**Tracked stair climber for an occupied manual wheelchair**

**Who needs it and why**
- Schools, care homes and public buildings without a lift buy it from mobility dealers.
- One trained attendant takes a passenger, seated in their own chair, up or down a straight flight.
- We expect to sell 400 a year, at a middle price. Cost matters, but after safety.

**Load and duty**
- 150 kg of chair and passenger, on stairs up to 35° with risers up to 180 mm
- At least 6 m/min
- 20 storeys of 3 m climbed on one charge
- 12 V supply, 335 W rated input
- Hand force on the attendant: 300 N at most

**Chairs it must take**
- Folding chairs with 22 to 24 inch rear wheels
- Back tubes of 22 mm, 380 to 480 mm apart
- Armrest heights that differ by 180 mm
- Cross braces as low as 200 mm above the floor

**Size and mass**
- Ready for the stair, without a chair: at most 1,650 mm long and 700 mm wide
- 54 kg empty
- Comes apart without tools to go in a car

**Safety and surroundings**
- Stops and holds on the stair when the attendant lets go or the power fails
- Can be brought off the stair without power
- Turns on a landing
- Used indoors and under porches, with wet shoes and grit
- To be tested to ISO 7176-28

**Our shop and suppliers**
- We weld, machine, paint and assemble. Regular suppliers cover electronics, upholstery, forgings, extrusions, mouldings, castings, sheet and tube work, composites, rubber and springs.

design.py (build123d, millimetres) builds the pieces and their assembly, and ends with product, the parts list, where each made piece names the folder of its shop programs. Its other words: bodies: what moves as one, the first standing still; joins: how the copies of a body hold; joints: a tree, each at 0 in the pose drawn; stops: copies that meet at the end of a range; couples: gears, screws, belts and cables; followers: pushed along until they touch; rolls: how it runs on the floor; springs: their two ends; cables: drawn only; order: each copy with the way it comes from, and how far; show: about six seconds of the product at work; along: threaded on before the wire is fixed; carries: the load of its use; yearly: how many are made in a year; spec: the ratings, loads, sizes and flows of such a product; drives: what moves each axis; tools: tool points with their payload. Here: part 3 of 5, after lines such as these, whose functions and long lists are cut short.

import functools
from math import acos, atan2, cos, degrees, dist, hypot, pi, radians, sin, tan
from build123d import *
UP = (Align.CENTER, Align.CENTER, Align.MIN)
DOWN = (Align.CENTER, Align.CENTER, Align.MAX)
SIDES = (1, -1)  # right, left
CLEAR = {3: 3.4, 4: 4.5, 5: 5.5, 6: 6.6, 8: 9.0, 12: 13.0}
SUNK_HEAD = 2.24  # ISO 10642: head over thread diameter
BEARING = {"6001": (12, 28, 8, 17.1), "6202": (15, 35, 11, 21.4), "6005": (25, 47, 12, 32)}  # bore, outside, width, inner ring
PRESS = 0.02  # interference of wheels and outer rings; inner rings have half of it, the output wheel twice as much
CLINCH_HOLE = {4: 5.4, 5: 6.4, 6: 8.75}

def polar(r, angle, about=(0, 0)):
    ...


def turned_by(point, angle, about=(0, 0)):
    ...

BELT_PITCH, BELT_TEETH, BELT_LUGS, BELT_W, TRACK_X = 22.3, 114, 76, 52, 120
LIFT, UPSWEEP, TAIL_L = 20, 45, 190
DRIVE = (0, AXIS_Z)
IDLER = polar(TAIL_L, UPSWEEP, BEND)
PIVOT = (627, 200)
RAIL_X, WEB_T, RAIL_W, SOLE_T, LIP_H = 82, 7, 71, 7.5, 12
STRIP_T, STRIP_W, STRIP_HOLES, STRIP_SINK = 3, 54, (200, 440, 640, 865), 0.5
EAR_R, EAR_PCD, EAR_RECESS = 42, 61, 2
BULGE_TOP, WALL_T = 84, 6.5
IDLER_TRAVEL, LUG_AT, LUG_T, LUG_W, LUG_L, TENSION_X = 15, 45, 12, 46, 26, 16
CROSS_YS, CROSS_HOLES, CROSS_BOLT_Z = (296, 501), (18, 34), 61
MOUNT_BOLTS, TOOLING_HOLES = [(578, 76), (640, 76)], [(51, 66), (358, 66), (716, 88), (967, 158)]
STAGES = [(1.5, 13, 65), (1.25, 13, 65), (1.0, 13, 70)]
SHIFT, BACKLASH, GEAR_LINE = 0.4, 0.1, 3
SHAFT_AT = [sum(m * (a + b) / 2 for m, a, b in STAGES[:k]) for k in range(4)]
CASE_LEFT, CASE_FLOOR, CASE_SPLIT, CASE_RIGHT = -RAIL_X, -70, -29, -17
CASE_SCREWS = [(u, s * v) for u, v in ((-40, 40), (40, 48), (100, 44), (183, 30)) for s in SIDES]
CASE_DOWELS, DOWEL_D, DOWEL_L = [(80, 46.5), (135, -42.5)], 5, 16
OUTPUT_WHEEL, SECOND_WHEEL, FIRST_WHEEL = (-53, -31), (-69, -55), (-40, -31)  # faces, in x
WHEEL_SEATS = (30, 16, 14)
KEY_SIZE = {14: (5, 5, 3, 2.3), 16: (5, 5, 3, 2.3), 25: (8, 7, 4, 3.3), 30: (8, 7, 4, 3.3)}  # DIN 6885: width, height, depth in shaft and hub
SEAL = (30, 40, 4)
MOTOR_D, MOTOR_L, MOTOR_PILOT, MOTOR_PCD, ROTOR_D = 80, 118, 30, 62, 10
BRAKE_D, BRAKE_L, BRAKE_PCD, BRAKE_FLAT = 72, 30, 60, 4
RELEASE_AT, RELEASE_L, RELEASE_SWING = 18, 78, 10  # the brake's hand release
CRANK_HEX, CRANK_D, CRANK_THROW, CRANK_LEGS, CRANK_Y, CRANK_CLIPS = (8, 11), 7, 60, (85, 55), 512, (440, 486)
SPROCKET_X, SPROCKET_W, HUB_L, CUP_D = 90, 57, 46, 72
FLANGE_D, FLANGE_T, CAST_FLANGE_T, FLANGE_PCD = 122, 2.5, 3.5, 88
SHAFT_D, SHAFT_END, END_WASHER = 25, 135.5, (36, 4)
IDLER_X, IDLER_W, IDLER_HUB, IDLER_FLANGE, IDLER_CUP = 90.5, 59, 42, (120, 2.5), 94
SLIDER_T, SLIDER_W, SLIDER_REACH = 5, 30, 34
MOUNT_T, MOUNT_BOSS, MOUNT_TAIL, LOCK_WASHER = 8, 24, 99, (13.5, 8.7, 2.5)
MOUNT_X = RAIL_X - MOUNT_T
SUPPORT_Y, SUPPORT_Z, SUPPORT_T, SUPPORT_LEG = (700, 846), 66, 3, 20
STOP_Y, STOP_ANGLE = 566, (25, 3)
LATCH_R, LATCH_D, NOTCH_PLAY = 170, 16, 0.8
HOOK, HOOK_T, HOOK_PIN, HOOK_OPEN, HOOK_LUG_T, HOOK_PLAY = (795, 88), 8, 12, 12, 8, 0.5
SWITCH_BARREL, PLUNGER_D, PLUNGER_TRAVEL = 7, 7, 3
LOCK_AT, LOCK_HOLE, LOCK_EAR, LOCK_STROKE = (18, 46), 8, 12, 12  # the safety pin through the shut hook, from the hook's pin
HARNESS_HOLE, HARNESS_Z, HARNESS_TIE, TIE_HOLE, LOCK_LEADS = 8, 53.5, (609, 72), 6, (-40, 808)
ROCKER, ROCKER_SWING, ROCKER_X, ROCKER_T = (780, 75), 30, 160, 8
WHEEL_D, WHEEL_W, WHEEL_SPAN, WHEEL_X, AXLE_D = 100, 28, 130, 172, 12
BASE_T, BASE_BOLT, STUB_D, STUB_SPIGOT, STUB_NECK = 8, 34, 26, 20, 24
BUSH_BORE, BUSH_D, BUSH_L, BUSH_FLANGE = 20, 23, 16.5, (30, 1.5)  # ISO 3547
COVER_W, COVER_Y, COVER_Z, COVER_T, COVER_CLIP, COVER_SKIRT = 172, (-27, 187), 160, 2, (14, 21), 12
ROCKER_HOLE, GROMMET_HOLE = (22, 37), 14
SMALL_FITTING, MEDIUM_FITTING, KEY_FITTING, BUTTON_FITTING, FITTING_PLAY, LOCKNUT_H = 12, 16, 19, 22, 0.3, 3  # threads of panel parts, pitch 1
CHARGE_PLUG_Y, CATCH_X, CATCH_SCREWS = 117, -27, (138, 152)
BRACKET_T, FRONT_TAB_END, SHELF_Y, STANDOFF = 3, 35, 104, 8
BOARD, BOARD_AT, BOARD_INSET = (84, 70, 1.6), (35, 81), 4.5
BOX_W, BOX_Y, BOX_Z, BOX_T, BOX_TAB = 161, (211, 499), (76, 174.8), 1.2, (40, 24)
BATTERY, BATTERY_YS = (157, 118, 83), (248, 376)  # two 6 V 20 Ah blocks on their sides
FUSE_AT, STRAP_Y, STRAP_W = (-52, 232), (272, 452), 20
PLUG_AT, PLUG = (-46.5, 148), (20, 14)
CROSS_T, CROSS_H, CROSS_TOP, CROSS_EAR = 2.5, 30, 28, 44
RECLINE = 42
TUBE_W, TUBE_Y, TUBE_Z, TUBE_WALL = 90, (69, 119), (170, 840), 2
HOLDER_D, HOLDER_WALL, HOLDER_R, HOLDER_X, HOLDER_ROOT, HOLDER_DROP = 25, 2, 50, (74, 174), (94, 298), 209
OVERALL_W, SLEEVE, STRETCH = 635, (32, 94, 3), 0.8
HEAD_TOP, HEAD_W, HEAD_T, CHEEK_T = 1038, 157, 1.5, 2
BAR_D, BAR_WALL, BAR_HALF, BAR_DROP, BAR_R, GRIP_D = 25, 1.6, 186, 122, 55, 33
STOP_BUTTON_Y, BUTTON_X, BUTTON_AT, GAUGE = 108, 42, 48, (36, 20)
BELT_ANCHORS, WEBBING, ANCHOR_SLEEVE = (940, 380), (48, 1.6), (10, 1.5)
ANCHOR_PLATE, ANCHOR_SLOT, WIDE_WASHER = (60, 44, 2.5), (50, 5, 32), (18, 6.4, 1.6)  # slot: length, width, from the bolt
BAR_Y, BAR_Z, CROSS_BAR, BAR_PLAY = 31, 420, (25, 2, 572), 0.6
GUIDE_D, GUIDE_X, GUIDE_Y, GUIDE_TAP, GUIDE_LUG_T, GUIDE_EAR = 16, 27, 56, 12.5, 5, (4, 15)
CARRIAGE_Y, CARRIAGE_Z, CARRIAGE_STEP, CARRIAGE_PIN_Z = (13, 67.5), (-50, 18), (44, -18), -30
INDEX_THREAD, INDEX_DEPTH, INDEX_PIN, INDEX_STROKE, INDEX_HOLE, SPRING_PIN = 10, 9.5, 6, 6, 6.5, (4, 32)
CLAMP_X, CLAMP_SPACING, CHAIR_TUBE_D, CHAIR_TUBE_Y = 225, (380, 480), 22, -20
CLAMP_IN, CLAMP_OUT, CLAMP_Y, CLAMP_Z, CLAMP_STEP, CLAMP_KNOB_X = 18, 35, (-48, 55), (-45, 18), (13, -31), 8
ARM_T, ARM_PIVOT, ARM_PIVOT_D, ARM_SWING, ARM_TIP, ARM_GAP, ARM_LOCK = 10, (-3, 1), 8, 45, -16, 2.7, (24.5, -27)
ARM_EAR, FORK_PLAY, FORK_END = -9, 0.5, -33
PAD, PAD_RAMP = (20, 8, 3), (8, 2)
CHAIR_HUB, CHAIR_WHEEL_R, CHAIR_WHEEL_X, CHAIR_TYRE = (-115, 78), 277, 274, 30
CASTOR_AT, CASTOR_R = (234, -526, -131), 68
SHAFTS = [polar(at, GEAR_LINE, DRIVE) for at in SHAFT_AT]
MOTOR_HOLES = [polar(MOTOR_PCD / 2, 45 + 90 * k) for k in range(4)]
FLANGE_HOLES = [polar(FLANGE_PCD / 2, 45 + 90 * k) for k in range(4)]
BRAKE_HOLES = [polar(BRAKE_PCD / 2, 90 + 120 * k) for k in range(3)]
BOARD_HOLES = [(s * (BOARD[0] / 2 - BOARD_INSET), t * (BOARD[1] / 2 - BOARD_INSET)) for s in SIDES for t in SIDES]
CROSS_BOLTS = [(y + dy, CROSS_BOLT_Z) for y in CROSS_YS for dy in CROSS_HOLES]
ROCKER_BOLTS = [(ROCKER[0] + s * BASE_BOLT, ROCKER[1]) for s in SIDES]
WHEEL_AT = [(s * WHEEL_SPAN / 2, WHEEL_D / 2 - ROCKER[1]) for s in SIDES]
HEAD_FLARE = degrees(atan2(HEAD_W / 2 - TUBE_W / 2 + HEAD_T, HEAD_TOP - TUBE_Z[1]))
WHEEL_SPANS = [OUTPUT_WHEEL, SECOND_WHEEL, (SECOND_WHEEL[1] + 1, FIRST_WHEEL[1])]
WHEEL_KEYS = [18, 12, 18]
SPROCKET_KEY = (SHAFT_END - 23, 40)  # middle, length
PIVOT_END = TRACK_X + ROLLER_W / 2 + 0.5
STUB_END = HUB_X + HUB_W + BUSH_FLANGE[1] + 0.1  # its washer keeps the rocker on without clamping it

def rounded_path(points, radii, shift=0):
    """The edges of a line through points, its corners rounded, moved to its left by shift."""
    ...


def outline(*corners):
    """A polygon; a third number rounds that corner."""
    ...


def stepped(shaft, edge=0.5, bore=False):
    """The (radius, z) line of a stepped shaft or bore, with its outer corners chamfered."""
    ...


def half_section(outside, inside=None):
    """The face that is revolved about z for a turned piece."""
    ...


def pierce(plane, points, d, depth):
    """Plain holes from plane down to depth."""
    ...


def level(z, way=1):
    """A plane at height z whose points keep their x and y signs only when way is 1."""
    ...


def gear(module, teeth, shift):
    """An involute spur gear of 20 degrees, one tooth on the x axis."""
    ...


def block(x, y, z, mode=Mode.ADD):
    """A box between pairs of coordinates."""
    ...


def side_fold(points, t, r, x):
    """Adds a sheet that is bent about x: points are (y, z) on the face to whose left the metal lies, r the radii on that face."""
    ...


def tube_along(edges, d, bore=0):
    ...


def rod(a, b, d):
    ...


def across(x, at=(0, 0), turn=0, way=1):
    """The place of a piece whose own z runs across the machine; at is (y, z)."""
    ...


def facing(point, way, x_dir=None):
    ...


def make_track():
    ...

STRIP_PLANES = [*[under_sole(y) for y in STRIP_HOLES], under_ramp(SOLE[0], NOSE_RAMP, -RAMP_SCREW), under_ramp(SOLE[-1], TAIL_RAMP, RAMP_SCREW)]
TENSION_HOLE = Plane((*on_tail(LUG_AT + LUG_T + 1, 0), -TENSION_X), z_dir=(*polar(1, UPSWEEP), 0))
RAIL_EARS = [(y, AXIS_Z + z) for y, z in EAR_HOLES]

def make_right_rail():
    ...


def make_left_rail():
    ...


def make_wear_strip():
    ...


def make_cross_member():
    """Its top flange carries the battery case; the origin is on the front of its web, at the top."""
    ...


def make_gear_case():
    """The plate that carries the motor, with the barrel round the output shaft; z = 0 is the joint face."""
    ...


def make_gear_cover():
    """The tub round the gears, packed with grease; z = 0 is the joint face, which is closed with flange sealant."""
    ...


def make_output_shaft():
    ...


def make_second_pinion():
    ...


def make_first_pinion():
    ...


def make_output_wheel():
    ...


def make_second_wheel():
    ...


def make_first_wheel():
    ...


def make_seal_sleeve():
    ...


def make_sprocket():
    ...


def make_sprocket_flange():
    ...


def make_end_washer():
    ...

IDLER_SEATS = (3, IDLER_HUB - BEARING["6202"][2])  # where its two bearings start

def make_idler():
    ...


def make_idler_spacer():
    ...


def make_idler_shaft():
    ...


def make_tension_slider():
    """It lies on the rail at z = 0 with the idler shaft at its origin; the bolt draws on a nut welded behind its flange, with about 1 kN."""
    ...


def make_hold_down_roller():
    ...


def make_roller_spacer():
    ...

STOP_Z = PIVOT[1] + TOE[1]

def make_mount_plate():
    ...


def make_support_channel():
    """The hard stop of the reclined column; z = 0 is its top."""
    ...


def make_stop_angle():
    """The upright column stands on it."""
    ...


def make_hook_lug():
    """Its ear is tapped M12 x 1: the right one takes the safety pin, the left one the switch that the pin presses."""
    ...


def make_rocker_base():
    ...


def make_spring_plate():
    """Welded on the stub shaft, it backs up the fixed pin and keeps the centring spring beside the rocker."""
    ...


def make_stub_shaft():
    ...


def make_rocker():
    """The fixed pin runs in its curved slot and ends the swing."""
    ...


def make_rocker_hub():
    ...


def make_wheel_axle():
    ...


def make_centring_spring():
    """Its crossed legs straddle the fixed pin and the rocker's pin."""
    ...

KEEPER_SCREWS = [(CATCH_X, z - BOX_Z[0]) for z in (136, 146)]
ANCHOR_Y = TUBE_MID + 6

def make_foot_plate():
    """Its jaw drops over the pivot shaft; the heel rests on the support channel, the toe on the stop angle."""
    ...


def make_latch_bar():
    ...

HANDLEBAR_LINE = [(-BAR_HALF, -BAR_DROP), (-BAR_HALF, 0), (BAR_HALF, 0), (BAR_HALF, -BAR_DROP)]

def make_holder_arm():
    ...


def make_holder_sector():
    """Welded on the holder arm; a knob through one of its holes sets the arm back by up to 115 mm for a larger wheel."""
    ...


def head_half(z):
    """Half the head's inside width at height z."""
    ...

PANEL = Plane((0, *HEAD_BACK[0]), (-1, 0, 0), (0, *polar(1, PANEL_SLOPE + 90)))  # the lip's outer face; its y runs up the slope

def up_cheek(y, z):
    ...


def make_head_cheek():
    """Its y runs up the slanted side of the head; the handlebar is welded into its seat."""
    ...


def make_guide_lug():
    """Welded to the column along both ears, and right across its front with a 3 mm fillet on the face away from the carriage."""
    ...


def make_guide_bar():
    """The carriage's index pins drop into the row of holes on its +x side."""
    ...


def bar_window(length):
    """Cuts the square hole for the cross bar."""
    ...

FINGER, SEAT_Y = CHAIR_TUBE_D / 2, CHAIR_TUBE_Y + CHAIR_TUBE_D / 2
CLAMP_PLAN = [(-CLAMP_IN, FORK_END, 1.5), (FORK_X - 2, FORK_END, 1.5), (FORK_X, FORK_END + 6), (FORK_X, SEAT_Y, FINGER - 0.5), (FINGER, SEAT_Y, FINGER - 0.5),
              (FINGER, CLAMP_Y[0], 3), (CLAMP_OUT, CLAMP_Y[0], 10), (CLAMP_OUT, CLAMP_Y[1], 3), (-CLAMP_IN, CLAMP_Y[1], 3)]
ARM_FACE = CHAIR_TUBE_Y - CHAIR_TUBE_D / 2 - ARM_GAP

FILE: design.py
@functools.cache
def make_right_clamp():
    """x = 0 is the chair's handle tube, which lies in a fork; the arm swings on the shelf and shuts the fork."""
    (low, high), (step, shelf) = CLAMP_Z, CLAMP_STEP
    with BuildPart() as clamp:
        extrude(level(low) * outline(*CLAMP_PLAN), amount=high - low)
        block((-CLAMP_IN, CLAMP_OUT), (CLAMP_Y[0], step), (shelf, high), Mode.SUBTRACT)
        bar_window(CLAMP_OUT)
        pierce(level(shelf), [ARM_PIVOT], 6, shelf - low)
        pierce(level(shelf), [ARM_LOCK], INDEX_HOLE, shelf - low)
        pierce(Plane.XZ.offset(-BAR_Y), [(CLAMP_KNOB_X, 0)], 6, CLAMP_Y[1] - BAR_Y)
    return clamp.part


def make_left_clamp():
    with BuildPart() as clamp:
        add(make_right_clamp())
        mirror(about=Plane.YZ, mode=Mode.REPLACE)
    return clamp.part


def make_clamp_arm():
    """It shuts the fork in front of the handle tube, under the armrest. The tube's pull tends to shut it; its two ears meet the clamp's step."""
    step, relief, hub, side = CLAMP_STEP[0], CLAMP_STEP[0] - 0.8, SEAT_Y + 1.5, FINGER + ARM_GAP
    opened = lambda x, y: turned_by((x - ARM_PIVOT[0], y - ARM_PIVOT[1]), -ARM_SWING, ARM_PIVOT)
    knee = (ARM_PIVOT[0] + (relief - ARM_PIVOT[1]) * tan(radians(ARM_SWING / 2)), relief, 8)
    with BuildPart() as arm:
        with BuildSketch():
            add(outline((ARM_TIP, ARM_FACE, 1), (ARM_TIP, CLAMP_Y[0], 4), (CLAMP_OUT, CLAMP_Y[0], 10), (*opened(CLAMP_OUT + 3, step), 3),
                        opened(CLAMP_OUT - 9, step), opened(CLAMP_OUT - 11, relief), knee,
                        (ARM_EAR + 1, relief), (ARM_EAR - 1, step), (ARM_EAR - 6, step, 1), (ARM_EAR - 1, hub, 8), (side, hub, 12),
                        (side, ARM_FACE, 4)))
        extrude(amount=ARM_T / 2, both=True)
        pierce(level(ARM_T / 2), [ARM_PIVOT], ARM_PIVOT_D, ARM_T)
        pierce(level(ARM_T / 2), [ARM_LOCK], INDEX_THREAD, ARM_T)
    return arm.part


def make_clamp_pad():
    """Its ramp leads it on to the tube, which squeezes it by a tenth."""
    (length, height, t), (run, rise) = PAD, PAD_RAMP
    tip = -length / 2 - 2
    with BuildPart() as pad:
        extrude(outline((tip, 0), (tip + length, 0), (tip + length, t), (tip + run, t, 10), (tip, t - rise)), amount=height / 2, both=True)
    return pad.part


# Standard parts

SOCKET_HEAD = {4: (7, 3), 5: (8.5, 4), 6: (10, 5), 8: (13, 6)}  # head, key
BUTTON_HEAD = {3: (5.7, 1.65, 2), 4: (7.6, 2.2, 2.5), 5: (9.5, 2.75, 3), 6: (10.5, 3.3, 4)}  # head, height, key
NUT = {3: (5.5, 2.4), 5: (8, 4.7), 6: (10, 5.2), 8: (13, 6.8), 12: (18, 10.8)}  # across flats, height


def shank(size, length):
    return [(size / 2 - 0.1 * size, -length), (size / 2, -length + 0.1 * size), (size / 2, 0)]


def hexagon(flats, z, height, mode=Mode.ADD):
    with BuildSketch(level(z)) as sketch:
        RegularPolygon(flats / 2, 6, major_radius=False)
    extrude(sketch.sketch, amount=height, mode=mode)


@functools.cache
def make_socket_screw(size, length):
    head, key = SOCKET_HEAD[size]
    with BuildPart() as screw:
        revolve(half_section(shank(size, length) + [(head / 2, 0), (head / 2, 0.9 * size), (head / 2 - 0.09 * size, size)]), Axis.Z)
        hexagon(key, size, -0.55 * size, Mode.SUBTRACT)
    return screw.part


@functools.cache
def make_button_screw(size, length):
    head, height, key = BUTTON_HEAD[size]
    with BuildPart() as screw:
        revolve(half_section(shank(size, length) + [(head / 2, 0), (head / 2, 0.15 * height), (0.45 * head, 0.4 * height),
                                                    (0.2 * head, height)]), Axis.Z)
        hexagon(key, height, -0.6 * height, Mode.SUBTRACT)
    return screw.part


@functools.cache
def make_sunk_screw(size, length):
    head = SUNK_HEAD * size / 2
    with BuildPart() as screw:
        revolve(half_section(shank(size, length)[:2] + [(size / 2, size / 2 - head), (head, 0)]), Axis.Z)
        hexagon({4: 2.5, 5: 3, 6: 4}[size], 0, -0.44 * size, Mode.SUBTRACT)
    return screw.part


@functools.cache
def make_bolt(size, length):
    with BuildPart() as bolt:
        revolve(half_section(shank(size, length)), Axis.Z)
        hexagon(NUT[size][0], 0, 0.66 * size)
    return bolt.part


@functools.cache
def make_nut(size, collar=0):
    """With a collar it is a nylon-insert nut."""
    flats, height = NUT[size]
    with BuildPart() as nut:
        hexagon(flats, 0, height)
        if collar:
            with Locations((0, 0, height)):
                Cone(0.47 * flats, 0.4 * flats, collar, align=UP)
        Hole(size / 2)
    return nut.part


@functools.cache
def make_ring(d, bore, length):
    with BuildPart() as ring:
        Cylinder(d / 2, length, align=UP)
        Hole(bore / 2)
    return ring.part


def make_inner_ring(name):
    bore, _, width, shoulder = BEARING[name]
    return make_ring(shoulder, bore, width)


def make_outer_ring(name):
    _, outside, width, shoulder = BEARING[name]
    return make_ring(outside, shoulder + 0.6, width)


@functools.cache
def make_dowel(d, length):
    with BuildPart() as dowel:
        revolve(half_section(stepped((0, [(d, length)]), d / 10)), Axis.Z)
    return dowel.part


@functools.cache
def make_key(d, length):
    """A DIN 6885 A key as it lies in a shaft of diameter d."""
    width, height, depth, _ = KEY_SIZE[d]
    with BuildPart() as key:
        with BuildSketch(Plane((d / 2 - depth, 0, 0), (0, 0, 1), (1, 0, 0))):
            SlotOverall(length, width)
        extrude(amount=height)
    return key.part


def make_spring_pin():
    """Drawn a little larger than the holes that it presses in."""
    d, length = SPRING_PIN
    with BuildPart() as pin:
        revolve(half_section(stepped((-length / 2, [(d + 2 * PRESS, length / 2)]), 0.4)), Axis.Z)
        Hole(0.3 * d)
        block((0, d), (-0.2, 0.2), (-length / 2, length / 2), Mode.SUBTRACT)
    return pin.part


def make_shoulder_screw():
    """ISO 7379; z = 0 is the shoulder's seat."""
    r, under = ARM_PIVOT_D / 2 - 0.02, ARM_T + 0.2
    with BuildPart() as screw:
        revolve(half_section(shank(6, 11) + [(r, 0), (r, under), (6.5, under), (6.5, under + 5), (6, under + 5.5)]), Axis.Z)
        hexagon(4, under + 5.5, -3.3, Mode.SUBTRACT)
    return screw.part


def make_stud(size, length):
    with BuildPart() as stud:
        revolve(half_section([(size / 2, 0), (size / 2, length - 0.6), (size / 2 - 0.6, length)]), Axis.Z)
    return stud.part


@functools.cache
def make_e_clip(groove, outside, t):
    with BuildPart() as clip:
        Cylinder(outside / 2, t, align=UP)
        Hole(groove / 2)
        block((0, outside), (-0.42 * groove, 0.42 * groove), (0, t), Mode.SUBTRACT)
    return clip.part


def make_rocker_bush():
    """z = 0 is the back of its flange."""
    d, t = BUSH_FLANGE
    with BuildPart() as bush:
        lathed((BUSH_D, 0), (d, t), start=t - BUSH_L, edge=0.4)
        Hole(BUSH_BORE / 2)
    return bush.part


def make_clinch_nut(size, body, height=2):
    neck = CLINCH_HOLE[size]
    with BuildPart() as nut:
        revolve(half_section([(neck / 2, -0.9), (neck / 2, 0), (body / 2, 0), (body / 2, height)], [(size / 2, -0.9), (size / 2, height)]), Axis.Z)
    return nut.part


# Bought units

def lathed(*steps, start=0, edge=0.5):
    """Adds a round body from (diameter, up to) steps."""
    revolve(half_section(stepped((start, list(steps)), edge)), Axis.Z)


def make_motor():
    """z = 0 is its flange."""
    with BuildPart() as motor:
        lathed((MOTOR_PILOT - 0.04, 0), (MOTOR_D, 16), (MOTOR_D - 2, MOTOR_L - 24), (MOTOR_D, MOTOR_L), start=-4, edge=1)
        pierce(level(MOTOR_L), [(0, 0)], ROTOR_D + 0.06, MOTOR_L + 4)
        pierce(level(MOTOR_L - 12), [(0, 0)], 52, MOTOR_L - 26)
        pierce(level(0, -1), MOTOR_HOLES, 5, 12)
        pierce(level(MOTOR_L), BRAKE_HOLES, 4, 10)
    return motor.part


def make_motor_rotor():
    """Armature and commutator; the first pinion is cut on its shaft, and its tail has a hexagon for the hand crank."""
    module, teeth, _ = STAGES[2]
    with BuildPart() as rotor:
        lathed((ROTOR_D, 14.2), (16, 20), (50, MOTOR_L - 36), (24, MOTOR_L - 12.2), (ROTOR_D, MOTOR_L + BRAKE_L - CRANK_HEX[1] - 1),
               start=FIRST_WHEEL[1] - CASE_RIGHT + 1)
        extrude(level(FIRST_WHEEL[0] - CASE_RIGHT - 1) * gear(module, teeth, SHIFT), amount=FIRST_WHEEL[1] - FIRST_WHEEL[0] + 2)
        block((BRAKE_FLAT, ROTOR_D), (-ROTOR_D, ROTOR_D), (MOTOR_L + 1, MOTOR_L + BRAKE_L), Mode.SUBTRACT)
        hexagon(CRANK_HEX[0] - 0.1, MOTOR_L + BRAKE_L - CRANK_HEX[1] - 2, CRANK_HEX[1] + 1)
    return rotor.part


def make_brake():
    with BuildPart() as brake:
        lathed((BRAKE_D, 3), (BRAKE_D - 4, 9), (BRAKE_D, BRAKE_L), edge=0.8)
        pierce(level(BRAKE_L), [(0, 0)], 22, BRAKE_L)
        pierce(level(8.2), [(0, 0)], 52, 5.2)
        pierce(level(BRAKE_L), BRAKE_HOLES, CLEAR[4], BRAKE_L)
        for s in SIDES:
            add(rod((0, s * (BRAKE_D / 2 - 3), RELEASE_AT), (0, s * BRAKE_D, RELEASE_AT), 5.1), mode=Mode.SUBTRACT)
    return brake.part


def make_brake_lever():
    """The hand release: it lifts the brake while it is pulled outward, and the brake's springs put it back."""
    r = BRAKE_D / 2 + 1.5
    with BuildPart() as lever:
        with Locations((0, 0, RELEASE_AT)):
            Cylinder(r + 2.5, 8)
            Hole(r)
        block((-2 * r, -5), (-2 * r, 2 * r), (0, BRAKE_L), Mode.SUBTRACT)
        add([rod((0, s * (r - 4.4), RELEASE_AT), (0, s * (r + 1), RELEASE_AT), 5) for s in SIDES])
        add([rod((r + 1, 0, RELEASE_AT), (RELEASE_L, 0, RELEASE_AT), 6), rod((RELEASE_L - 20, 0, RELEASE_AT), (RELEASE_L + 2, 0, RELEASE_AT), 11)])
    return lever.part


def make_hand_crank():
    """It winds the machine off a stair without power; the origin is where its handle meets its throw."""
    (handle, shank_l), (flats, depth) = CRANK_LEGS, CRANK_HEX
    with BuildPart() as crank:
        add(tube_along(rounded_path([(0, -handle), (0, 0), (CRANK_THROW, 0), (CRANK_THROW, shank_l - depth - 2)], 1.5 * CRANK_D), CRANK_D))
        add(rod((CRANK_THROW, shank_l - depth - 5, 0), (CRANK_THROW, shank_l, 0), 13))
        with BuildSketch(Plane((CRANK_THROW, shank_l, 0), (1, 0, 0), (0, -1, 0))):
            RegularPolygon(flats / 2 + 0.05, 6, major_radius=False)
        extrude(amount=depth, mode=Mode.SUBTRACT)
    return crank.part


def make_brake_disc():
    with BuildPart() as disc:
        lathed((20, 3.1), (50, 8.1), (20, 16), start=1)
        Hole((ROTOR_D - PRESS) / 2)
        block((BRAKE_FLAT, ROTOR_D / 2), (-ROTOR_D / 2, ROTOR_D / 2), (1, 16))
    return disc.part


def make_travel_wheel():
    with BuildPart() as wheel:
        revolve(half_section([(WHEEL_D / 2 - 10, 1), (WHEEL_D / 2 - 10, WHEEL_W - 1), (34, WHEEL_W - 1), (32, WHEEL_W - 9), (18, WHEEL_W - 9),
                              (16, WHEEL_W), (AXLE_D / 2, WHEEL_W)], [(34, 1), (32, 9), (18, 9), (16, 0), (AXLE_D / 2, 0)]), Axis.Z)
    return wheel.part


def make_travel_tyre():
    with BuildPart() as tyre:
        with Locations((0, 0, 1)):
            Cylinder(WHEEL_D / 2, WHEEL_W - 2, align=UP)
        fillet(tyre.edges().filter_by(GeomType.CIRCLE), 6)
        Hole(WHEEL_D / 2 - 10)
    return tyre.part


def panel_fitting(size, behind, *front):
    """A round part whose threaded barrel passes through a panel with its face at z = 0."""
    with BuildPart() as fitting:
        lathed((size - 1.5, -10), (size, 0), *front, start=-behind, edge=0.3)
    return fitting.part


@functools.cache
def make_locknut(size):
    with BuildPart() as nut:
        hexagon(size + 4, 0, LOCKNUT_H)
        Hole(size / 2)
    return nut.part


KEY_EYE = (4, 20)


def make_key_switch():
    with BuildPart() as switch:
        add(panel_fitting(KEY_FITTING, 32, (23, 2.5), (15, 4)))
        with BuildSketch(Plane.XZ):
            with Locations((0, 17)):
                RectangleRounded(20, 18, 7)
            with Locations((0, 7)):
                Rectangle(7, 8)
            with Locations(KEY_EYE):
                Circle(2, mode=Mode.SUBTRACT)
        extrude(amount=1, both=True)
    return switch.part


def make_key_tag():
    """Its ring passes through the eye of the key; the origin is that of the key switch."""
    x, z = KEY_EYE[0] + 9, KEY_EYE[1] - 1.1
    with BuildPart() as tag:
        with BuildSketch(Plane((x + 3, -8, z - 1), (1, 0, 0), (0, -0.35, 1))):
            with Locations((0, -24)):
                RectangleRounded(22, 48, 8)
        extrude(amount=1.5, both=True)
        with Locations((x, 0, z)):
            Torus(9, 0.8)
    return tag.part


def make_rocker_switch():
    w, length = ROCKER_HOLE
    with BuildPart() as switch:
        with Locations((0, 0, 0)):
            Box(w - 0.2, length - 0.2, 28, align=DOWN)
            Box(w + 5, length + 5, 3, align=UP)
        with Locations((0, 0, -COVER_T)):
            Box(8, length + 1, 4, align=DOWN)
        with Locations((0, 0, 1)):
            Box(14.4, 27.4, 2, align=UP, mode=Mode.SUBTRACT)
    return switch.part


def make_rocker_paddle():
    with BuildPart() as paddle:
        extrude(Plane.YZ * outline((-13.5, 1), (13.5, 1), (13.5, 8, 1), (0, 5.5, 20), (-13.5, 8, 1)), amount=7, both=True)
    return paddle.part


def make_grommet(sheet, hole=GROMMET_HOLE, rim=6, bore=9, lip=2.5):
    with BuildPart() as grommet:
        lathed((hole + lip, -sheet), (hole, 0), (hole + rim, 2.5), start=-sheet - 2.5, edge=0.6)
        Hole(bore / 2)
    return grommet.part


def edge_clip(bore, eye, mouth=0):
    """It straddles the rail's web, whose top edge is z = 0."""
    with BuildPart() as clip:
        with BuildSketch(Plane.XZ):
            with Locations((0, -3.5)):
                Rectangle(WEB_T + 1.4, 9)
            with Locations(eye):
                Circle(bore / 2 + 1.2)
                Circle(bore / 2, mode=Mode.SUBTRACT)
                if mouth:
                    Rectangle(mouth, bore, align=(Align.CENTER, Align.MIN), mode=Mode.SUBTRACT)
            with Locations((0, -4)):
                Rectangle(WEB_T, 8, mode=Mode.SUBTRACT)
        extrude(amount=5, both=True)
    return clip.part


CRANK_EYE = (-1.5, 5)


def make_harness_clip():
    return edge_clip(5.6, (0, 4))


def make_crank_clip():
    return edge_clip(CRANK_D, CRANK_EYE, CRANK_D - 1)


def make_harness_tie():
    """Its barbed foot is pushed into the mount plate, whose face is z = 0."""
    with BuildPart() as tie:
        lathed((TIE_HOLE + 0.1, 0), (12, 1.5), start=-6, edge=0.4)
        with BuildSketch(Plane.YZ):
            with Locations((0, 5)):
                Circle(4)
                Circle(2.8, mode=Mode.SUBTRACT)
        extrude(amount=2.5, both=True)
    return tie.part


def make_charge_plug():
    with BuildPart() as plug:
        block((-8.5, 8.5), (0, 42), (0, 9))
        fillet(plug.edges().filter_by(Axis.Y), 2)
        block((-7, 7), (24, 26), (8, 9), Mode.SUBTRACT)
    return plug.part


def make_toggle_catch():
    """The origin is its front screw."""
    reach = BOX_Y[0] - CATCH_SCREWS[0]
    with BuildPart() as catch:
        block((-7, 7), (-7, 40), (0, 1.2))
        extrude(Plane.YZ * outline((19, 1), (40, 1), (40, 9, 3), (19, 6, 2)), amount=6.5, both=True)
        block((-6, 6), (32, reach - 3), (2.5, 4))
        block((-4, 4), (reach - 9, reach - 6), (2.5, 4), Mode.SUBTRACT)
        pierce(level(1.2), [(0, y - CATCH_SCREWS[0]) for y in CATCH_SCREWS], CLEAR[3], 1.2)
    return catch.part


def make_catch_keeper():
    """On the battery case's front wall, y = 0."""
    top = COVER_Z - BOX_Z[0]
    with BuildPart() as keeper:
        block((-6, 6), (-1.2, 0), (KEEPER_SCREWS[0][1] - 5, top))
        block((-3.8, 3.8), (-7.5, 0), (top - 1.5, top))
        block((-3.8, 3.8), (-7.5, -6), (top - 1.5, top + 6))
        pierce(Plane.XZ.offset(1.2), [(0, z) for _, z in KEEPER_SCREWS], CLEAR[3], 1.2)
    return keeper.part


def make_contactor():
    """The origin is the screw in its tab."""
    with BuildPart() as contactor:
        block((-6, 22), (-6, 14), (0, 1.5))
        block((6, 30), (10, 38), (0, 28))
        pierce(level(1.5), [(0, 0)], CLEAR[5], 1.5)
    return contactor.part


def make_battery():
    """Its terminals point to -y."""
    w, length, h = BATTERY
    with BuildPart() as battery:
        block((-w / 2, w / 2), (0, length), (0, h))
        fillet(battery.edges().filter_by(Axis.Y), 3)
        for s in SIDES:
            block((s * 58, s * 70), (-7, 0), (h - 32, h - 30))
    return battery.part


def make_power_socket():
    w, h = PLUG
    with BuildPart() as socket:
        Box(w - 0.2, h - 0.2, 13, align=DOWN)
        Box(w + 3, h + 3, 2, align=UP)
        with Locations((0, 0, -BOX_T)):
            Box(6, h + 1, 3, align=DOWN)
        with Locations((0, 0, 2)):
            Box(w - 4, h - 4, 12, align=DOWN, mode=Mode.SUBTRACT)
    return socket.part


def make_power_plug():
    w, h = PLUG
    with BuildPart() as plug:
        with Locations((0, 0, 2)):
            Box(w - 4, h - 4, 11, align=DOWN)
            Box(w, h + 2, 34, align=UP)
    return plug.part


def make_strap():
    span = STRAP_Y[1] - STRAP_Y[0]
    with BuildPart() as strap:
        side_fold([(-7, 0), (30, 0), (50, 4), (span - 50, 4), (span - 30, 0), (span + 7, 0)], 2.5, 30, (-STRAP_W / 2, STRAP_W / 2))
        pierce(level(2.5), [(0, 0), (0, span)], CLEAR[5], 2.5)
    return strap.part


def make_strap_cap():
    with BuildPart() as cap:
        block((-STRAP_W / 2 - 1.5, STRAP_W / 2 + 1.5), (-9, 26), (0, 4.5))
        fillet(cap.edges().filter_by(Axis.Y).group_by(Axis.Z)[-1], 1.5)
        block((-STRAP_W / 2, STRAP_W / 2), (-7, 26), (0, 2.5), Mode.SUBTRACT)
        pierce(level(4.5), [(0, 0)], CLEAR[5], 4.5)
    return cap.part


def make_latch_switch():
    with BuildPart() as switch:
        lathed((SMALL_FITTING, SWITCH_BARREL), start=-SUPPORT_T, edge=0.3)
        block((-9, 9), (-20, 20), (-SUPPORT_T - 16, -SUPPORT_T))
        pierce(level(SWITCH_BARREL), [(0, 0)], PLUNGER_D + 0.1, SWITCH_BARREL + 10)
    return switch.part


def make_latch_plunger():
    """The lower latch bar holds it in while the column is reclined."""
    tip = PIVOT[1] - LATCH_R * sin(radians(RECLINE)) - LATCH_D / 2 - SUPPORT_Z
    with BuildPart() as plunger:
        lathed((PLUNGER_D, tip), start=-9)
    return plunger.part


LOCK_TIP = SWITCH_BARREL + 0.3

def make_lock_plunger():
    """The safety pin holds it in once it has passed right through the shut hook."""
    with BuildPart() as plunger:
        lathed((PLUNGER_D, LOCK_TIP), start=-9)
    return plunger.part


def make_lock_body():
    """The safety pin's body and locknut; z = 0 is the outer face of the lug."""
    with BuildPart() as body:
        lathed((SMALL_FITTING, 16), start=-HOOK_LUG_T)
        hexagon(17, 0, 5)
        Hole(INDEX_PIN / 2 + 0.02)
    return body.part


def make_lock_pin():
    """Pulled and given a quarter turn, it stays out while the column is tilted."""
    with BuildPart() as pin:
        lathed((INDEX_PIN, 16), (15, 24), (25, 33), start=-HOOK_LUG_T - LOCK_STROKE, edge=0.8)
    return pin.part


def make_column_socket():
    with BuildPart() as socket:
        add(panel_fitting(MEDIUM_FITTING, 14, (20, 2), (16, 8)))
        pierce(level(8), [(0, 0)], 12, 8)
    return socket.part


def make_column_plug():
    with BuildPart() as plug:
        lathed((12, 8), (19, 18), (16, 32), (10, 40))
    return plug.part


def make_gauge():
    w, h = GAUGE
    with BuildPart() as gauge:
        Box(w - 0.2, h - 0.2, 14, align=DOWN)
        Box(w + 4, h + 4, 2.5, align=UP)
        with Locations((0, 0, -HEAD_T)):
            Box(w + 1, 6, 3, align=DOWN)
    return gauge.part


def make_slope_gauge():
    with BuildPart() as gauge:
        lathed((6, 0), (44, 8), (38, 10), start=-12)
    return gauge.part


def make_knob(stud=0):
    """A star knob with an M6 stud, or without one and tapped M8."""
    with BuildPart() as knob:
        with BuildSketch(level(12)) as star:
            Circle(16)
            with PolarLocations(19, 5):
                Circle(7, mode=Mode.SUBTRACT)
            fillet(star.vertices(), 2)
        extrude(amount=10)
        Cylinder(7.5, 12, align=UP)
        if stud:
            Cylinder(3, stud, align=DOWN)
        else:
            pierce(level(0, -1), [(0, 0)], 8, 18)
    return knob.part


def make_index_plunger():
    """Its body and locknut; z = 0 is the face that it is screwed into."""
    with BuildPart() as plunger:
        lathed((INDEX_THREAD, 10), start=-INDEX_DEPTH)
        hexagon(16, 0, 5)
        Hole(INDEX_PIN / 2 + 0.02)
    return plunger.part


def make_index_pin():
    """The plunger's sprung pin with its knob."""
    with BuildPart() as pin:
        lathed((INDEX_PIN, 10), (13, 19), (21, 27), start=-INDEX_DEPTH - INDEX_STROKE, edge=0.8)
    return pin.part


def make_grip():
    """A foam tube, as it lies on the right half of the handlebar."""
    line = rounded_path([(HEAD_W / 2 + 3, 0), *HANDLEBAR_LINE[2:]], BAR_R)
    with BuildPart() as grip:
        add(tube_along(line, GRIP_D, BAR_D - STRETCH))
        add(rod((BAR_HALF, -BAR_DROP, 0), (BAR_HALF, -BAR_DROP - 3, 0), GRIP_D))
    return grip.part


def make_holder_sleeve():
    d, length, end = SLEEVE
    with BuildPart() as sleeve:
        lathed((d, length), edge=1)
        pierce(level(0, -1), [(0, 0)], HOLDER_D - STRETCH, length - end)
    return sleeve.part


def make_bar_plug():
    side, wall, _ = CROSS_BAR
    with BuildPart() as plug:
        with BuildSketch():
            RectangleRounded(side + 4, side + 4, 4)
        extrude(amount=4)
        with BuildSketch():
            RectangleRounded(side - 2 * wall, side - 2 * wall, 3 - wall)
        extrude(amount=-6)
    return plug.part


def cheek(s):
    """The inner face of a cheek, as a plane whose normal points outward on the right and inward on the left."""
    return Plane((s * head_half(TUBE_Z[1] + 0.3), 0, TUBE_Z[1] + 0.3), (0, 1, 0), (cos(radians(HEAD_FLARE)), 0, -s * sin(radians(HEAD_FLARE))))


CHEEK_HOLE = up_cheek(ANCHOR_Y, BELT_ANCHORS[0])
ANCHOR_LIFT = WIDE_WASHER[2]  # a washer under each anchor plate leaves room for the webbing behind it
ANCHORS = [cheek(1).location * Pos(*CHEEK_HOLE, CHEEK_T),  # over the right shoulder and at the left hip, so that the belt crosses the body
           Location(Plane((-TUBE_W / 2, ANCHOR_Y, BELT_ANCHORS[1]), (0, 1, 0), (-1, 0, 0)))]
TONGUE_AT, BUCKLE_AT = (74, 88, 520), (0, -185, 10)


def make_belt_anchor():
    """The origin is its bolt."""
    (w, reach, t), (length, width, at) = ANCHOR_PLATE, ANCHOR_SLOT
    with BuildPart() as anchor:
        with BuildSketch():
            add(outline((-w / 2, -reach, 5), (w / 2, -reach, 5), (w / 2, -22, 8), (10, 12, 9), (-10, 12, 9), (-w / 2, -22, 8)))
            Circle(CLEAR[6] / 2, mode=Mode.SUBTRACT)
            with Locations((0, -at)):
                RectangleRounded(length, width, 1, mode=Mode.SUBTRACT)
        extrude(amount=t)
    return anchor.part


def sewn_strap(anchor, sections):
    """Webbing that is looped through an anchor plate and sewn back on itself; sections are (plane, layers) from there on."""
    (w, t), (_, reach, plate), (_, width, at) = WEBBING, ANCHOR_PLATE, ANCHOR_SLOT
    lying = lambda down, thick: Face.make_rect(w, thick, Plane(anchor * Location(Plane((0, -down, thick / 2), (1, 0, 0), (0, 1, 0)))))
    eye = [lying(at + width / 2 - t, plate + 2 * t), lying(reach + 2, plate + 2 * t), lying(reach + 12, 2 * t), lying(reach + 40, 2 * t)]
    with BuildPart() as strap:
        loft(eye + [Face.make_rect(w, layers * t, plane) for plane, layers in sections], ruled=True)
        add(anchor * Pos(0, 0, ANCHOR_LIFT) * make_belt_anchor(), mode=Mode.SUBTRACT)
    return strap.part


def make_safety_belt():
    hanging = lambda x, y, z, twist: Plane((x, y, z), (*polar(1, 90 - twist), 0), (0, 0, 1))
    return sewn_strap(ANCHORS[0], [(hanging(60, 98, 812, 30), 2), (hanging(68, 94, 775, 60), 1), (hanging(*TONGUE_AT[:2], 735, 90), 1),
                                   (hanging(*TONGUE_AT, 90), 1)])


def make_buckle_strap():
    _, end, lift = BUCKLE_AT
    return sewn_strap(Location(), [(Plane((0, y, lift), (1, 0, 0), (0, 1, 0)), 2) for y in (end + 45, end + 15)])


def make_belt_tongue():
    w, t = WEBBING
    with BuildPart() as tongue:
        with BuildSketch(Plane.XZ):
            RectangleRounded(w + 8, 36, 6)
        extrude(amount=4.5, both=True)
        block((-11, 11), (-1.25, 1.25), (-50, 0))
        block((-5, 5), (-2, 2), (-43, -32), Mode.SUBTRACT)
        Box(w, t, 18, align=UP, mode=Mode.SUBTRACT)
    return tongue.part


def make_buckle():
    w, t = WEBBING
    with BuildPart() as buckle:
        with BuildSketch():
            RectangleRounded(w + 6, 70, 8)
        extrude(amount=8, both=True)
        block((-w / 2, w / 2), (15, 35), (-t, t), Mode.SUBTRACT)
        block((-11.5, 11.5), (-35, -3), (-1.5, 1.5), Mode.SUBTRACT)
    return buckle.part


# The load: a folding wheelchair with 22 inch wheels, in the column's frame

def chair_tube(x, points, r=55, d=CHAIR_TUBE_D):
    """A tube bent in the side view, through (y, z) points."""
    return tube_along([Plane.YZ.offset(x) * edge for edge in rounded_path(points, r)], d)


CHAIR_SIDE, SEAT_Z, CHAIR_LOW = 212, 205, 10
CHAIR_BACK = [(CHAIR_TUBE_Y, CHAIR_LOW - 20), (CHAIR_TUBE_Y, 590), (60, 684), (190, 694)]
ARMREST_D = 21
ARMREST_Z = BAR_Z + CLAMP_STEP[1] + ARM_T + ARMREST_D / 2
CHAIR_ARM = [(-548, CHAIR_LOW), (-545, 250), (-492, 440), (-120, ARMREST_Z), (CHAIR_TUBE_Y, ARMREST_Z)]
CHAIR_LEG = [(-545, SEAT_Z + 8), (-632, SEAT_Z + 16), (-760, -86)]
CHAIR_BRACE_Y = -352


@functools.cache
def make_chair_frame():
    with BuildPart() as frame:
        for s in SIDES:
            x = s * CHAIR_SIDE
            add(chair_tube(s * CLAMP_X, CHAIR_BACK))
            splay = degrees(atan2(s * CLAMP_X - x, CHAIR_TUBE_Y - CHAIR_ARM[0][0]))
            add(chair_tube(s * CLAMP_X, CHAIR_ARM, d=ARMREST_D).rotate(Axis((s * CLAMP_X, CHAIR_TUBE_Y, 0), (0, 0, 1)), -splay))
            add(chair_tube(x, CHAIR_LEG, 50, 20))
            for z in (CHAIR_LOW + 4, SEAT_Z - 12):
                add(rod((x, -546, z), (s * CLAMP_X, CHAIR_TUBE_Y, z), 19))
            add(rod((s * (CASTOR_AT[0] - 6), -566, -32), (s * (CASTOR_AT[0] - 6), -566, 34), 34))
            block((s * 216, s * 222), (CHAIR_HUB[0] - 20, CHAIR_HUB[0] + 20), (CHAIR_LOW + 4, SEAT_Z - 12))
            add(rod((s * 218, *CHAIR_HUB), (s * (CHAIR_WHEEL_X - 30), *CHAIR_HUB), 22))
            for y in ((CHAIR_BRACE_Y,) if s > 0 else (CHAIR_BRACE_Y + 21, CHAIR_BRACE_Y + 110)):
                add(rod((-s * 216, y, CHAIR_LOW + 4), (s * 216, y, SEAT_Z - 12), 23))
    return frame.part


def make_chair_seat():
    with BuildPart() as seat:
        extrude(Plane.XZ.offset(500) * outline((-196, SEAT_Z + 8, 6), (0, SEAT_Z - 2, 1500), (196, SEAT_Z + 8, 6), (196, SEAT_Z + 54, 10),
                                               (0, SEAT_Z + 36, 900), (-196, SEAT_Z + 54, 10)), amount=-470)
        extrude(Plane.XZ.offset(52) * outline((-200, SEAT_Z + 30), (200, SEAT_Z + 30), (205, 595, 40), (180, 640, 20), (-180, 640, 20),
                                              (-205, 595, 40)), amount=-38)
    return seat.part


def make_chair_cushion():
    with BuildPart() as cushion:
        block((-180, 180), (-478, -90), (SEAT_Z + 30, SEAT_Z + 76))
        fillet(cushion.edges(), 16)
        add(make_chair_seat(), mode=Mode.SUBTRACT)
    return cushion.part


def make_chair_trim():
    """Side guards, arm pads, push grips, folded footplates and castor forks."""
    with BuildPart() as trim:
        for s in SIDES:
            x, (cx, cy, cz) = s * CHAIR_SIDE, CASTOR_AT
            extrude(Plane.YZ.offset(x + s * 10) * outline((-530, SEAT_Z - 10), (-100, SEAT_Z - 10), (-100, 350, 20), (-260, 385, 150),
                                                          (-400, 335, 100), (-515, 335, 15)), amount=s * 5)
            extrude(Plane.YZ.offset(x - 22) * outline((-450, 443, 4), (-156, 423, 4), (-154, 444, 10), (-448, 464, 10)), amount=44)
            add(rod((s * CLAMP_X, 90, 686.3), (s * CLAMP_X, 196, 694.5), 30))
            extrude(Plane.YZ.offset(x - s * 28) * outline((-800, -62, 14), (-735, -72, 14), (-690, 150, 25), (-790, 170, 25)), amount=s * 22)
            add(rod((x, -745, -50), (x, -830, -58), 30))
            for side in SIDES:
                extrude(Plane.YZ.offset(s * cx + side * 20 - 3) * outline((-588, -44), (-540, -44), (cy + 14, cz - 12, 10),
                    (cy - 16, cz - 12, 10)), amount=6)
            block((s * cx - 23, s * cx + 23), (-588, -540), (-46, -32))
        add(make_chair_frame(), mode=Mode.SUBTRACT)
    return trim.part


def make_chair_tyre():
    with BuildPart() as tyre:
        Torus(CHAIR_WHEEL_R - CHAIR_TYRE / 2, CHAIR_TYRE / 2)
        Cylinder(CHAIR_WHEEL_R - CHAIR_TYRE + 4, CHAIR_TYRE, mode=Mode.SUBTRACT)
    return tyre.part


def make_chair_wheel():
    rim = CHAIR_WHEEL_R - CHAIR_TYRE + 4
    with BuildPart() as wheel:
        revolve(half_section([(rim, -12), (rim, 12)], [(rim - 8, -12), (rim - 16, -5), (rim - 16, 5), (rim - 8, 12)]), Axis.Z)
        lathed((56, -22), (30, 22), (56, 28), (20, 38), start=-30)
        add([rod((*polar(22, 15 * k + (50 if k % 4 < 2 else -50)), 25 if k % 2 else -25), (*polar(rim - 13, 15 * k), 0), 2.4) for k in range(24)])
    return wheel.part


def make_chair_hand_rim():
    r = CHAIR_WHEEL_R - CHAIR_TYRE - 2
    with BuildPart() as rim:
        with Locations((0, 0, 48)):
            Torus(r, 10)
        with PolarLocations(r + 1, 4, 30):
            with Locations((0, 0, 12)):
                Box(8, 10, 34, align=UP)
    return rim.part


def make_chair_castor():
    with BuildPart() as castor:
        Cylinder(CASTOR_R, 28)
        fillet(castor.edges().filter_by(GeomType.CIRCLE), 12)
        for s in SIDES:
            pierce(level(14 * s, s), [(0, 0)], 2 * CASTOR_R - 48, 9)
        Cylinder(12, 34)
    return castor.part


# Places

COLUMN = Location((0, *PIVOT), (-RECLINE, 0, 0))
LID_TOP = BOX_Z[1] + BOX_T
BOARD_Y = SHELF_Y - STANDOFF
HARNESS_AT = (RAIL_X + WEB_T / 2, BULGE_TOP + 4)


def meshed(turn, stage):
    """The angle of a stage's pinion when its wheel stands at turn."""
    _, pinion, wheel = STAGES[stage]
    return GEAR_LINE + 180 - (180 - (GEAR_LINE - turn) * wheel) / pinion


TURNS = functools.reduce(lambda turns, stage: turns + [meshed(turns[-1], stage)], range(3), [0])


def on_shaft(k, x=0):
    return across(x, SHAFTS[k], TURNS[k])


def out(s, x, at=(0, 0), turn=0):
    """On side s, its own z pointing outward."""
    return across(s * x, at, turn, s)


def inward(s, x, at=(0, 0), turn=0):
    return across(s * x, at, turn, -s)


def flat(s, x, t, at=(0, 0)):
    """A plate of thickness t on side s whose inner face is at x; both sides lie the same way round."""
    return across(x if s > 0 else -x - t, at)


def on_case(x, at=(0, 0), way=1):
    return across(x, turned_by(at, GEAR_LINE, DRIVE), GEAR_LINE, way)


def on_rail(s, plane):
    """A plane of the right rail, on side s."""
    (y, z, x), (b, c, a) = plane.origin, plane.z_dir
    return facing((s * (RAIL_X + x), y, z), (s * a, b, c))


def off(at, by):
    return (at[0] + by[0], at[1] + by[1])


def on_clamp(s, at, z):
    """On the clamp of side s; x runs outward from the handle tube, z up from the cross bar."""
    return COLUMN * Pos(s * (CLAMP_X + at[0]), at[1], BAR_Z + z)


def on_panel(x, y, lift=HEAD_T):
    return COLUMN * PANEL.location * Pos(x, y, lift)


def on_cheek(s, lift, way=1):
    """On the bolt hole of a cheek, lift outside its inner face."""
    return COLUMN * cheek(s).location * Pos(*CHEEK_HOLE, s * lift) * Rot(0 if s * way > 0 else 180, 0, 0)


def column_point(x, y, z):
    return [x, *turned_by((y, z), -RECLINE, PIVOT)]


def column_way(x, y, z):
    return [x, *turned_by((y, z), -RECLINE)]


FLIP = Rot(180, 0, 0)
BOTH = lambda places: [(s, at) for s in SIDES for at in places]
WHEELS = BOTH([off(ROCKER, at) for at in WHEEL_AT])
BASE_FACE = RAIL_X + WEB_T + BASE_T
STANDOFFS = [(BOARD_AT[0] + u, BOARD_AT[1] + v) for u, v in BOARD_HOLES]
FRONT, REAR = (0, -1, 0), (0, 1, 0)
SHELF_Z, KNOB_STUD = CLAMP_STEP[1], 14
LOCK = off(HOOK, LOCK_AT)
LOCK_SWITCH = inward(-1, HOOK_T / 2 + HOOK_PLAY + PLUNGER_TRAVEL + LOCK_TIP, LOCK)
BRAKE_PLACE = across(CASE_RIGHT + MOTOR_L, SHAFTS[3], GEAR_LINE)
SHAFT_ENDS = ((SPROCKET_X + HUB_L, DRIVE), (PIVOT_END, PIVOT), (STUB_END, ROCKER))
INDEX_PLACES = [COLUMN * out(s, TUBE_W / 2, (GUIDE_Y, BAR_Z + CARRIAGE_PIN_Z)) for s in SIDES] + [on_clamp(s, ARM_LOCK, SHELF_Z + ARM_T)
    for s in SIDES]

if __name__ == "__main__":
    track, wear_strip, cross_member, sprocket, flange = make_track(), make_wear_strip(), make_cross_member(), make_sprocket(), make_sprocket_flange()
    end_washer, seal_sleeve, idler, idler_shaft, idler_spacer = make_end_washer(), make_seal_sleeve(), make_idler(), make_idler_shaft(), make_idler_spacer()
    slider, roller, roller_spacer, mount_plate, hook_lug = make_tension_slider(), make_hold_down_roller(), make_roller_spacer(), make_mount_plate(), make_hook_lug()
    rocker_base, stub_shaft, rocker, rocker_hub, spring = make_rocker_base(), make_stub_shaft(), make_rocker(), make_rocker_hub(), make_centring_spring()
    axle, wheel, tyre, battery, strap_cap = make_wheel_axle(), make_travel_wheel(), make_travel_tyre(), make_battery(), make_strap_cap()
    foot_plate, latch_bar, holder_arm, holder_sleeve, head_cheek = make_foot_plate(), make_latch_bar(), make_holder_arm(), make_holder_sleeve(), make_head_cheek()
    guide_lug, guide_bar, clamp_arm, clamp_pad, bar_plug, grip = make_guide_lug(), make_guide_bar(), make_clamp_arm(), make_clamp_pad(), make_bar_plug(), make_grip()
    index_plunger, index_pin, spring_pin, shoulder_screw = make_index_plunger(), make_index_pin(), make_spring_pin(), make_shoulder_screw()
    knob_screw, spring_plate, button = make_knob(KNOB_STUD), make_spring_plate(), panel_fitting(BUTTON_FITTING, 36, (29, 6), (22, 9))
    chair_wheel, chair_tyre, hand_rim, castor = make_chair_wheel(), make_chair_tyre(), make_chair_hand_rim(), make_chair_castor()
    clinch_4, clinch_5 = make_clinch_nut(4, 7.9), make_clinch_nut(5, 8.7)
    lock_washer, washer_12, wide_washer = make_ring(*LOCK_WASHER), make_ring(24, 13, 2.5), make_ring(*WIDE_WASHER)
    bush, sector, anchor, crank_clip, clinch_6 = make_rocker_bush(), make_holder_sector(), make_belt_anchor(), make_crank_clip(), make_clinch_nut(6, 11, 4)
    assembly = Compound(children=[
        across(RAIL_X) * make_right_rail(),  # Right rail-1
        across(-RAIL_X) * make_left_rail(),  # Left rail-1
        *[across(s * TRACK_X - TRACK_X + RAIL_X) * wear_strip for s in SIDES],  # Wear strip
        *[on_rail(s, p.offset(STRIP_T - STRIP_SINK)) * make_sunk_screw(4, 10) for s, p in BOTH(STRIP_PLANES)],  # Strip screw
        *[across(s * TRACK_X) * track for s in SIDES],  # Track
        *[Pos(0, y, BOX_Z[0]) * cross_member for y in CROSS_YS],  # Cross member
        *[out(s, RAIL_X + WEB_T, at) * make_socket_screw(6, 20) for s, at in BOTH(CROSS_BOLTS)],  # Cross screw
        *[inward(s, RAIL_X - CROSS_T, at) * make_nut(6, 1.8) for s, at in BOTH(CROSS_BOLTS)],  # Cross nut
        on_case(CASE_SPLIT) * make_gear_case(),  # Gear case-1
        on_case(CASE_SPLIT) * make_gear_cover(),  # Gear cover-1
        *[on_case(CASE_SPLIT - DOWEL_L / 2, at) * make_dowel(DOWEL_D, DOWEL_L) for at in CASE_DOWELS],  # Case dowel
        *[on_case(CASE_RIGHT + {2: BRACKET_T, 3: BRACKET_T + 1.5, 4: BRACKET_T}.get(k, 0), at) * make_socket_screw(5, 25) for k, at in enumerate(CASE_SCREWS)],  # Case screw
        *[out(s, RAIL_X + WEB_T, at) * make_sunk_screw(6, 16) for s, at in BOTH(RAIL_EARS)],  # Ear screw
        on_shaft(0) * make_output_shaft(),  # Output shaft-1
        on_shaft(0, OUTPUT_WHEEL[0]) * make_output_wheel(),  # Output wheel-1
        on_shaft(0, sum(OUTPUT_WHEEL) / 2) * make_key(WHEEL_SEATS[0], WHEEL_KEYS[0]),  # Output key-1
        on_shaft(1) * make_second_pinion(),  # Second pinion-1
        on_shaft(1, SECOND_WHEEL[0]) * make_second_wheel(),  # Second wheel-1
        on_shaft(1, sum(SECOND_WHEEL) / 2) * make_key(WHEEL_SEATS[1], WHEEL_KEYS[1]),  # Second key-1
        on_shaft(2) * make_first_pinion(),  # First pinion-1
        on_shaft(2, WHEEL_SPANS[2][0]) * make_first_wheel(),  # First wheel-1
        on_shaft(2, sum(WHEEL_SPANS[2]) / 2) * make_key(WHEEL_SEATS[2], WHEEL_KEYS[2]),  # First key-1
        *[inward(s, RAIL_X + EAR_RECESS, DRIVE) * make_inner_ring("6005") for s in SIDES],  # Output inner ring
        *[inward(s, RAIL_X + EAR_RECESS, DRIVE) * make_outer_ring("6005") for s in SIDES],  # Output outer ring
        *[across(x, at) * make_inner_ring("6001") for at in SHAFTS[1:3] for x in (CASE_SPLIT, CASE_FLOOR - 8)],  # Gear inner ring
        *[across(x, at) * make_outer_ring("6001") for at in SHAFTS[1:3] for x in (CASE_SPLIT, CASE_FLOOR - 8)],  # Gear outer ring
        *[inward(s, RAIL_X + WEB_T, DRIVE) * make_ring(SEAL[1], SEAL[0], SEAL[2]) for s in SIDES],  # Shaft seal
        *[out(s, RAIL_X + EAR_RECESS, DRIVE) * seal_sleeve for s in SIDES],  # Seal sleeve
        across(CASE_RIGHT, SHAFTS[3], GEAR_LINE) * make_motor(),  # Motor-1
        on_shaft(3, CASE_RIGHT) * make_motor_rotor(),  # Motor rotor-1
        *[on_case(CASE_SPLIT, off(at, (SHAFT_AT[3], 0)), -1) * make_sunk_screw(5, 20) for at in MOTOR_HOLES],  # Motor screw
        BRAKE_PLACE * make_brake(),  # Brake-1
        BRAKE_PLACE * make_brake_lever(),  # Brake lever-1
        on_shaft(3, CASE_RIGHT + MOTOR_L) * make_brake_disc(),  # Brake disc-1
        *[on_case(CASE_RIGHT + MOTOR_L + BRAKE_L, off(at, (SHAFT_AT[3], 0))) * make_button_screw(4, 35) for at in BRAKE_HOLES],  # Brake screw
        *[out(s, SPROCKET_X, DRIVE) * sprocket for s in SIDES],  # Sprocket
        *[on_shaft(0, s * SPROCKET_KEY[0]) * make_key(SHAFT_D, SPROCKET_KEY[1]) for s in SIDES],  # Sprocket key
        *[out(s, SPROCKET_X + SPROCKET_W, DRIVE) * flange for s in SIDES],  # Sprocket flange
        *[out(s, SPROCKET_X + SPROCKET_W + FLANGE_T, off(DRIVE, at)) * make_button_screw(5, 12) for s, at in BOTH(FLANGE_HOLES)],  # Flange screw
        *[out(s, x, at) * end_washer for x, at in SHAFT_ENDS for s in SIDES],  # End washer
        *[out(s, x + END_WASHER[1], at) * make_bolt(8, 20) for x, at in SHAFT_ENDS for s in SIDES],  # End bolt
        *[out(s, IDLER_X, IDLER) * idler for s in SIDES],  # Idler
        *[out(s, 0, IDLER, UPSWEEP) * idler_shaft for s in SIDES],  # Idler shaft
        *[out(s, IDLER_X + x, IDLER) * make_inner_ring("6202") for s, x in BOTH(IDLER_SEATS)],  # Idler inner ring
        *[out(s, IDLER_X + x, IDLER) * make_outer_ring("6202") for s, x in BOTH(IDLER_SEATS)],  # Idler outer ring
        *[out(s, IDLER_X + IDLER_SEATS[0] + BEARING["6202"][2], IDLER) * idler_spacer for s in SIDES],  # Idler spacer
        *[out(s, IDLER_X + IDLER_HUB, IDLER) * wide_washer for s in SIDES],  # Bearing washer
        *[out(s, IDLER_X + IDLER_HUB + 1.6, IDLER) * make_button_screw(6, 12) for s in SIDES],  # Bearing screw
        *[inward(s, RAIL_X, IDLER, UPSWEEP) * slider for s in SIDES],  # Tension slider
        *[inward(s, RAIL_X - SLIDER_T, IDLER) * washer_12 for s in SIDES],  # Idler washer
        *[inward(s, RAIL_X - SLIDER_T - 2.5, IDLER) * make_nut(12, 3.6) for s in SIDES],  # Idler nut
        *[on_rail(s, TENSION_HOLE.offset(-1)) * make_bolt(8, 40) for s in SIDES],  # Tension bolt
        *[on_rail(s, TENSION_HOLE.offset(SLIDER_REACH - SLIDER_T - LUG_AT - LUG_T - 1)) * FLIP * make_nut(8) for s in SIDES],  # Tension nut
        *[flat(s, MOUNT_X, MOUNT_T) * mount_plate for s in SIDES],  # Mount plate
        Pos(0, 0, SUPPORT_Z) * make_support_channel(),  # Support channel-1
        across(0, (STOP_Y, STOP_Z), -90) * make_stop_angle(),  # Stop angle-1
        *[flat(s, HOOK_T / 2 + HOOK_PLAY, HOOK_LUG_T, HOOK) * hook_lug for s in SIDES],  # Hook lug
        *[out(s, x, at) * lock_washer for x, places in ((RAIL_X + WEB_T, MOUNT_BOLTS), (BASE_FACE, ROCKER_BOLTS)) for s, at in BOTH(places)],  # Mount washer
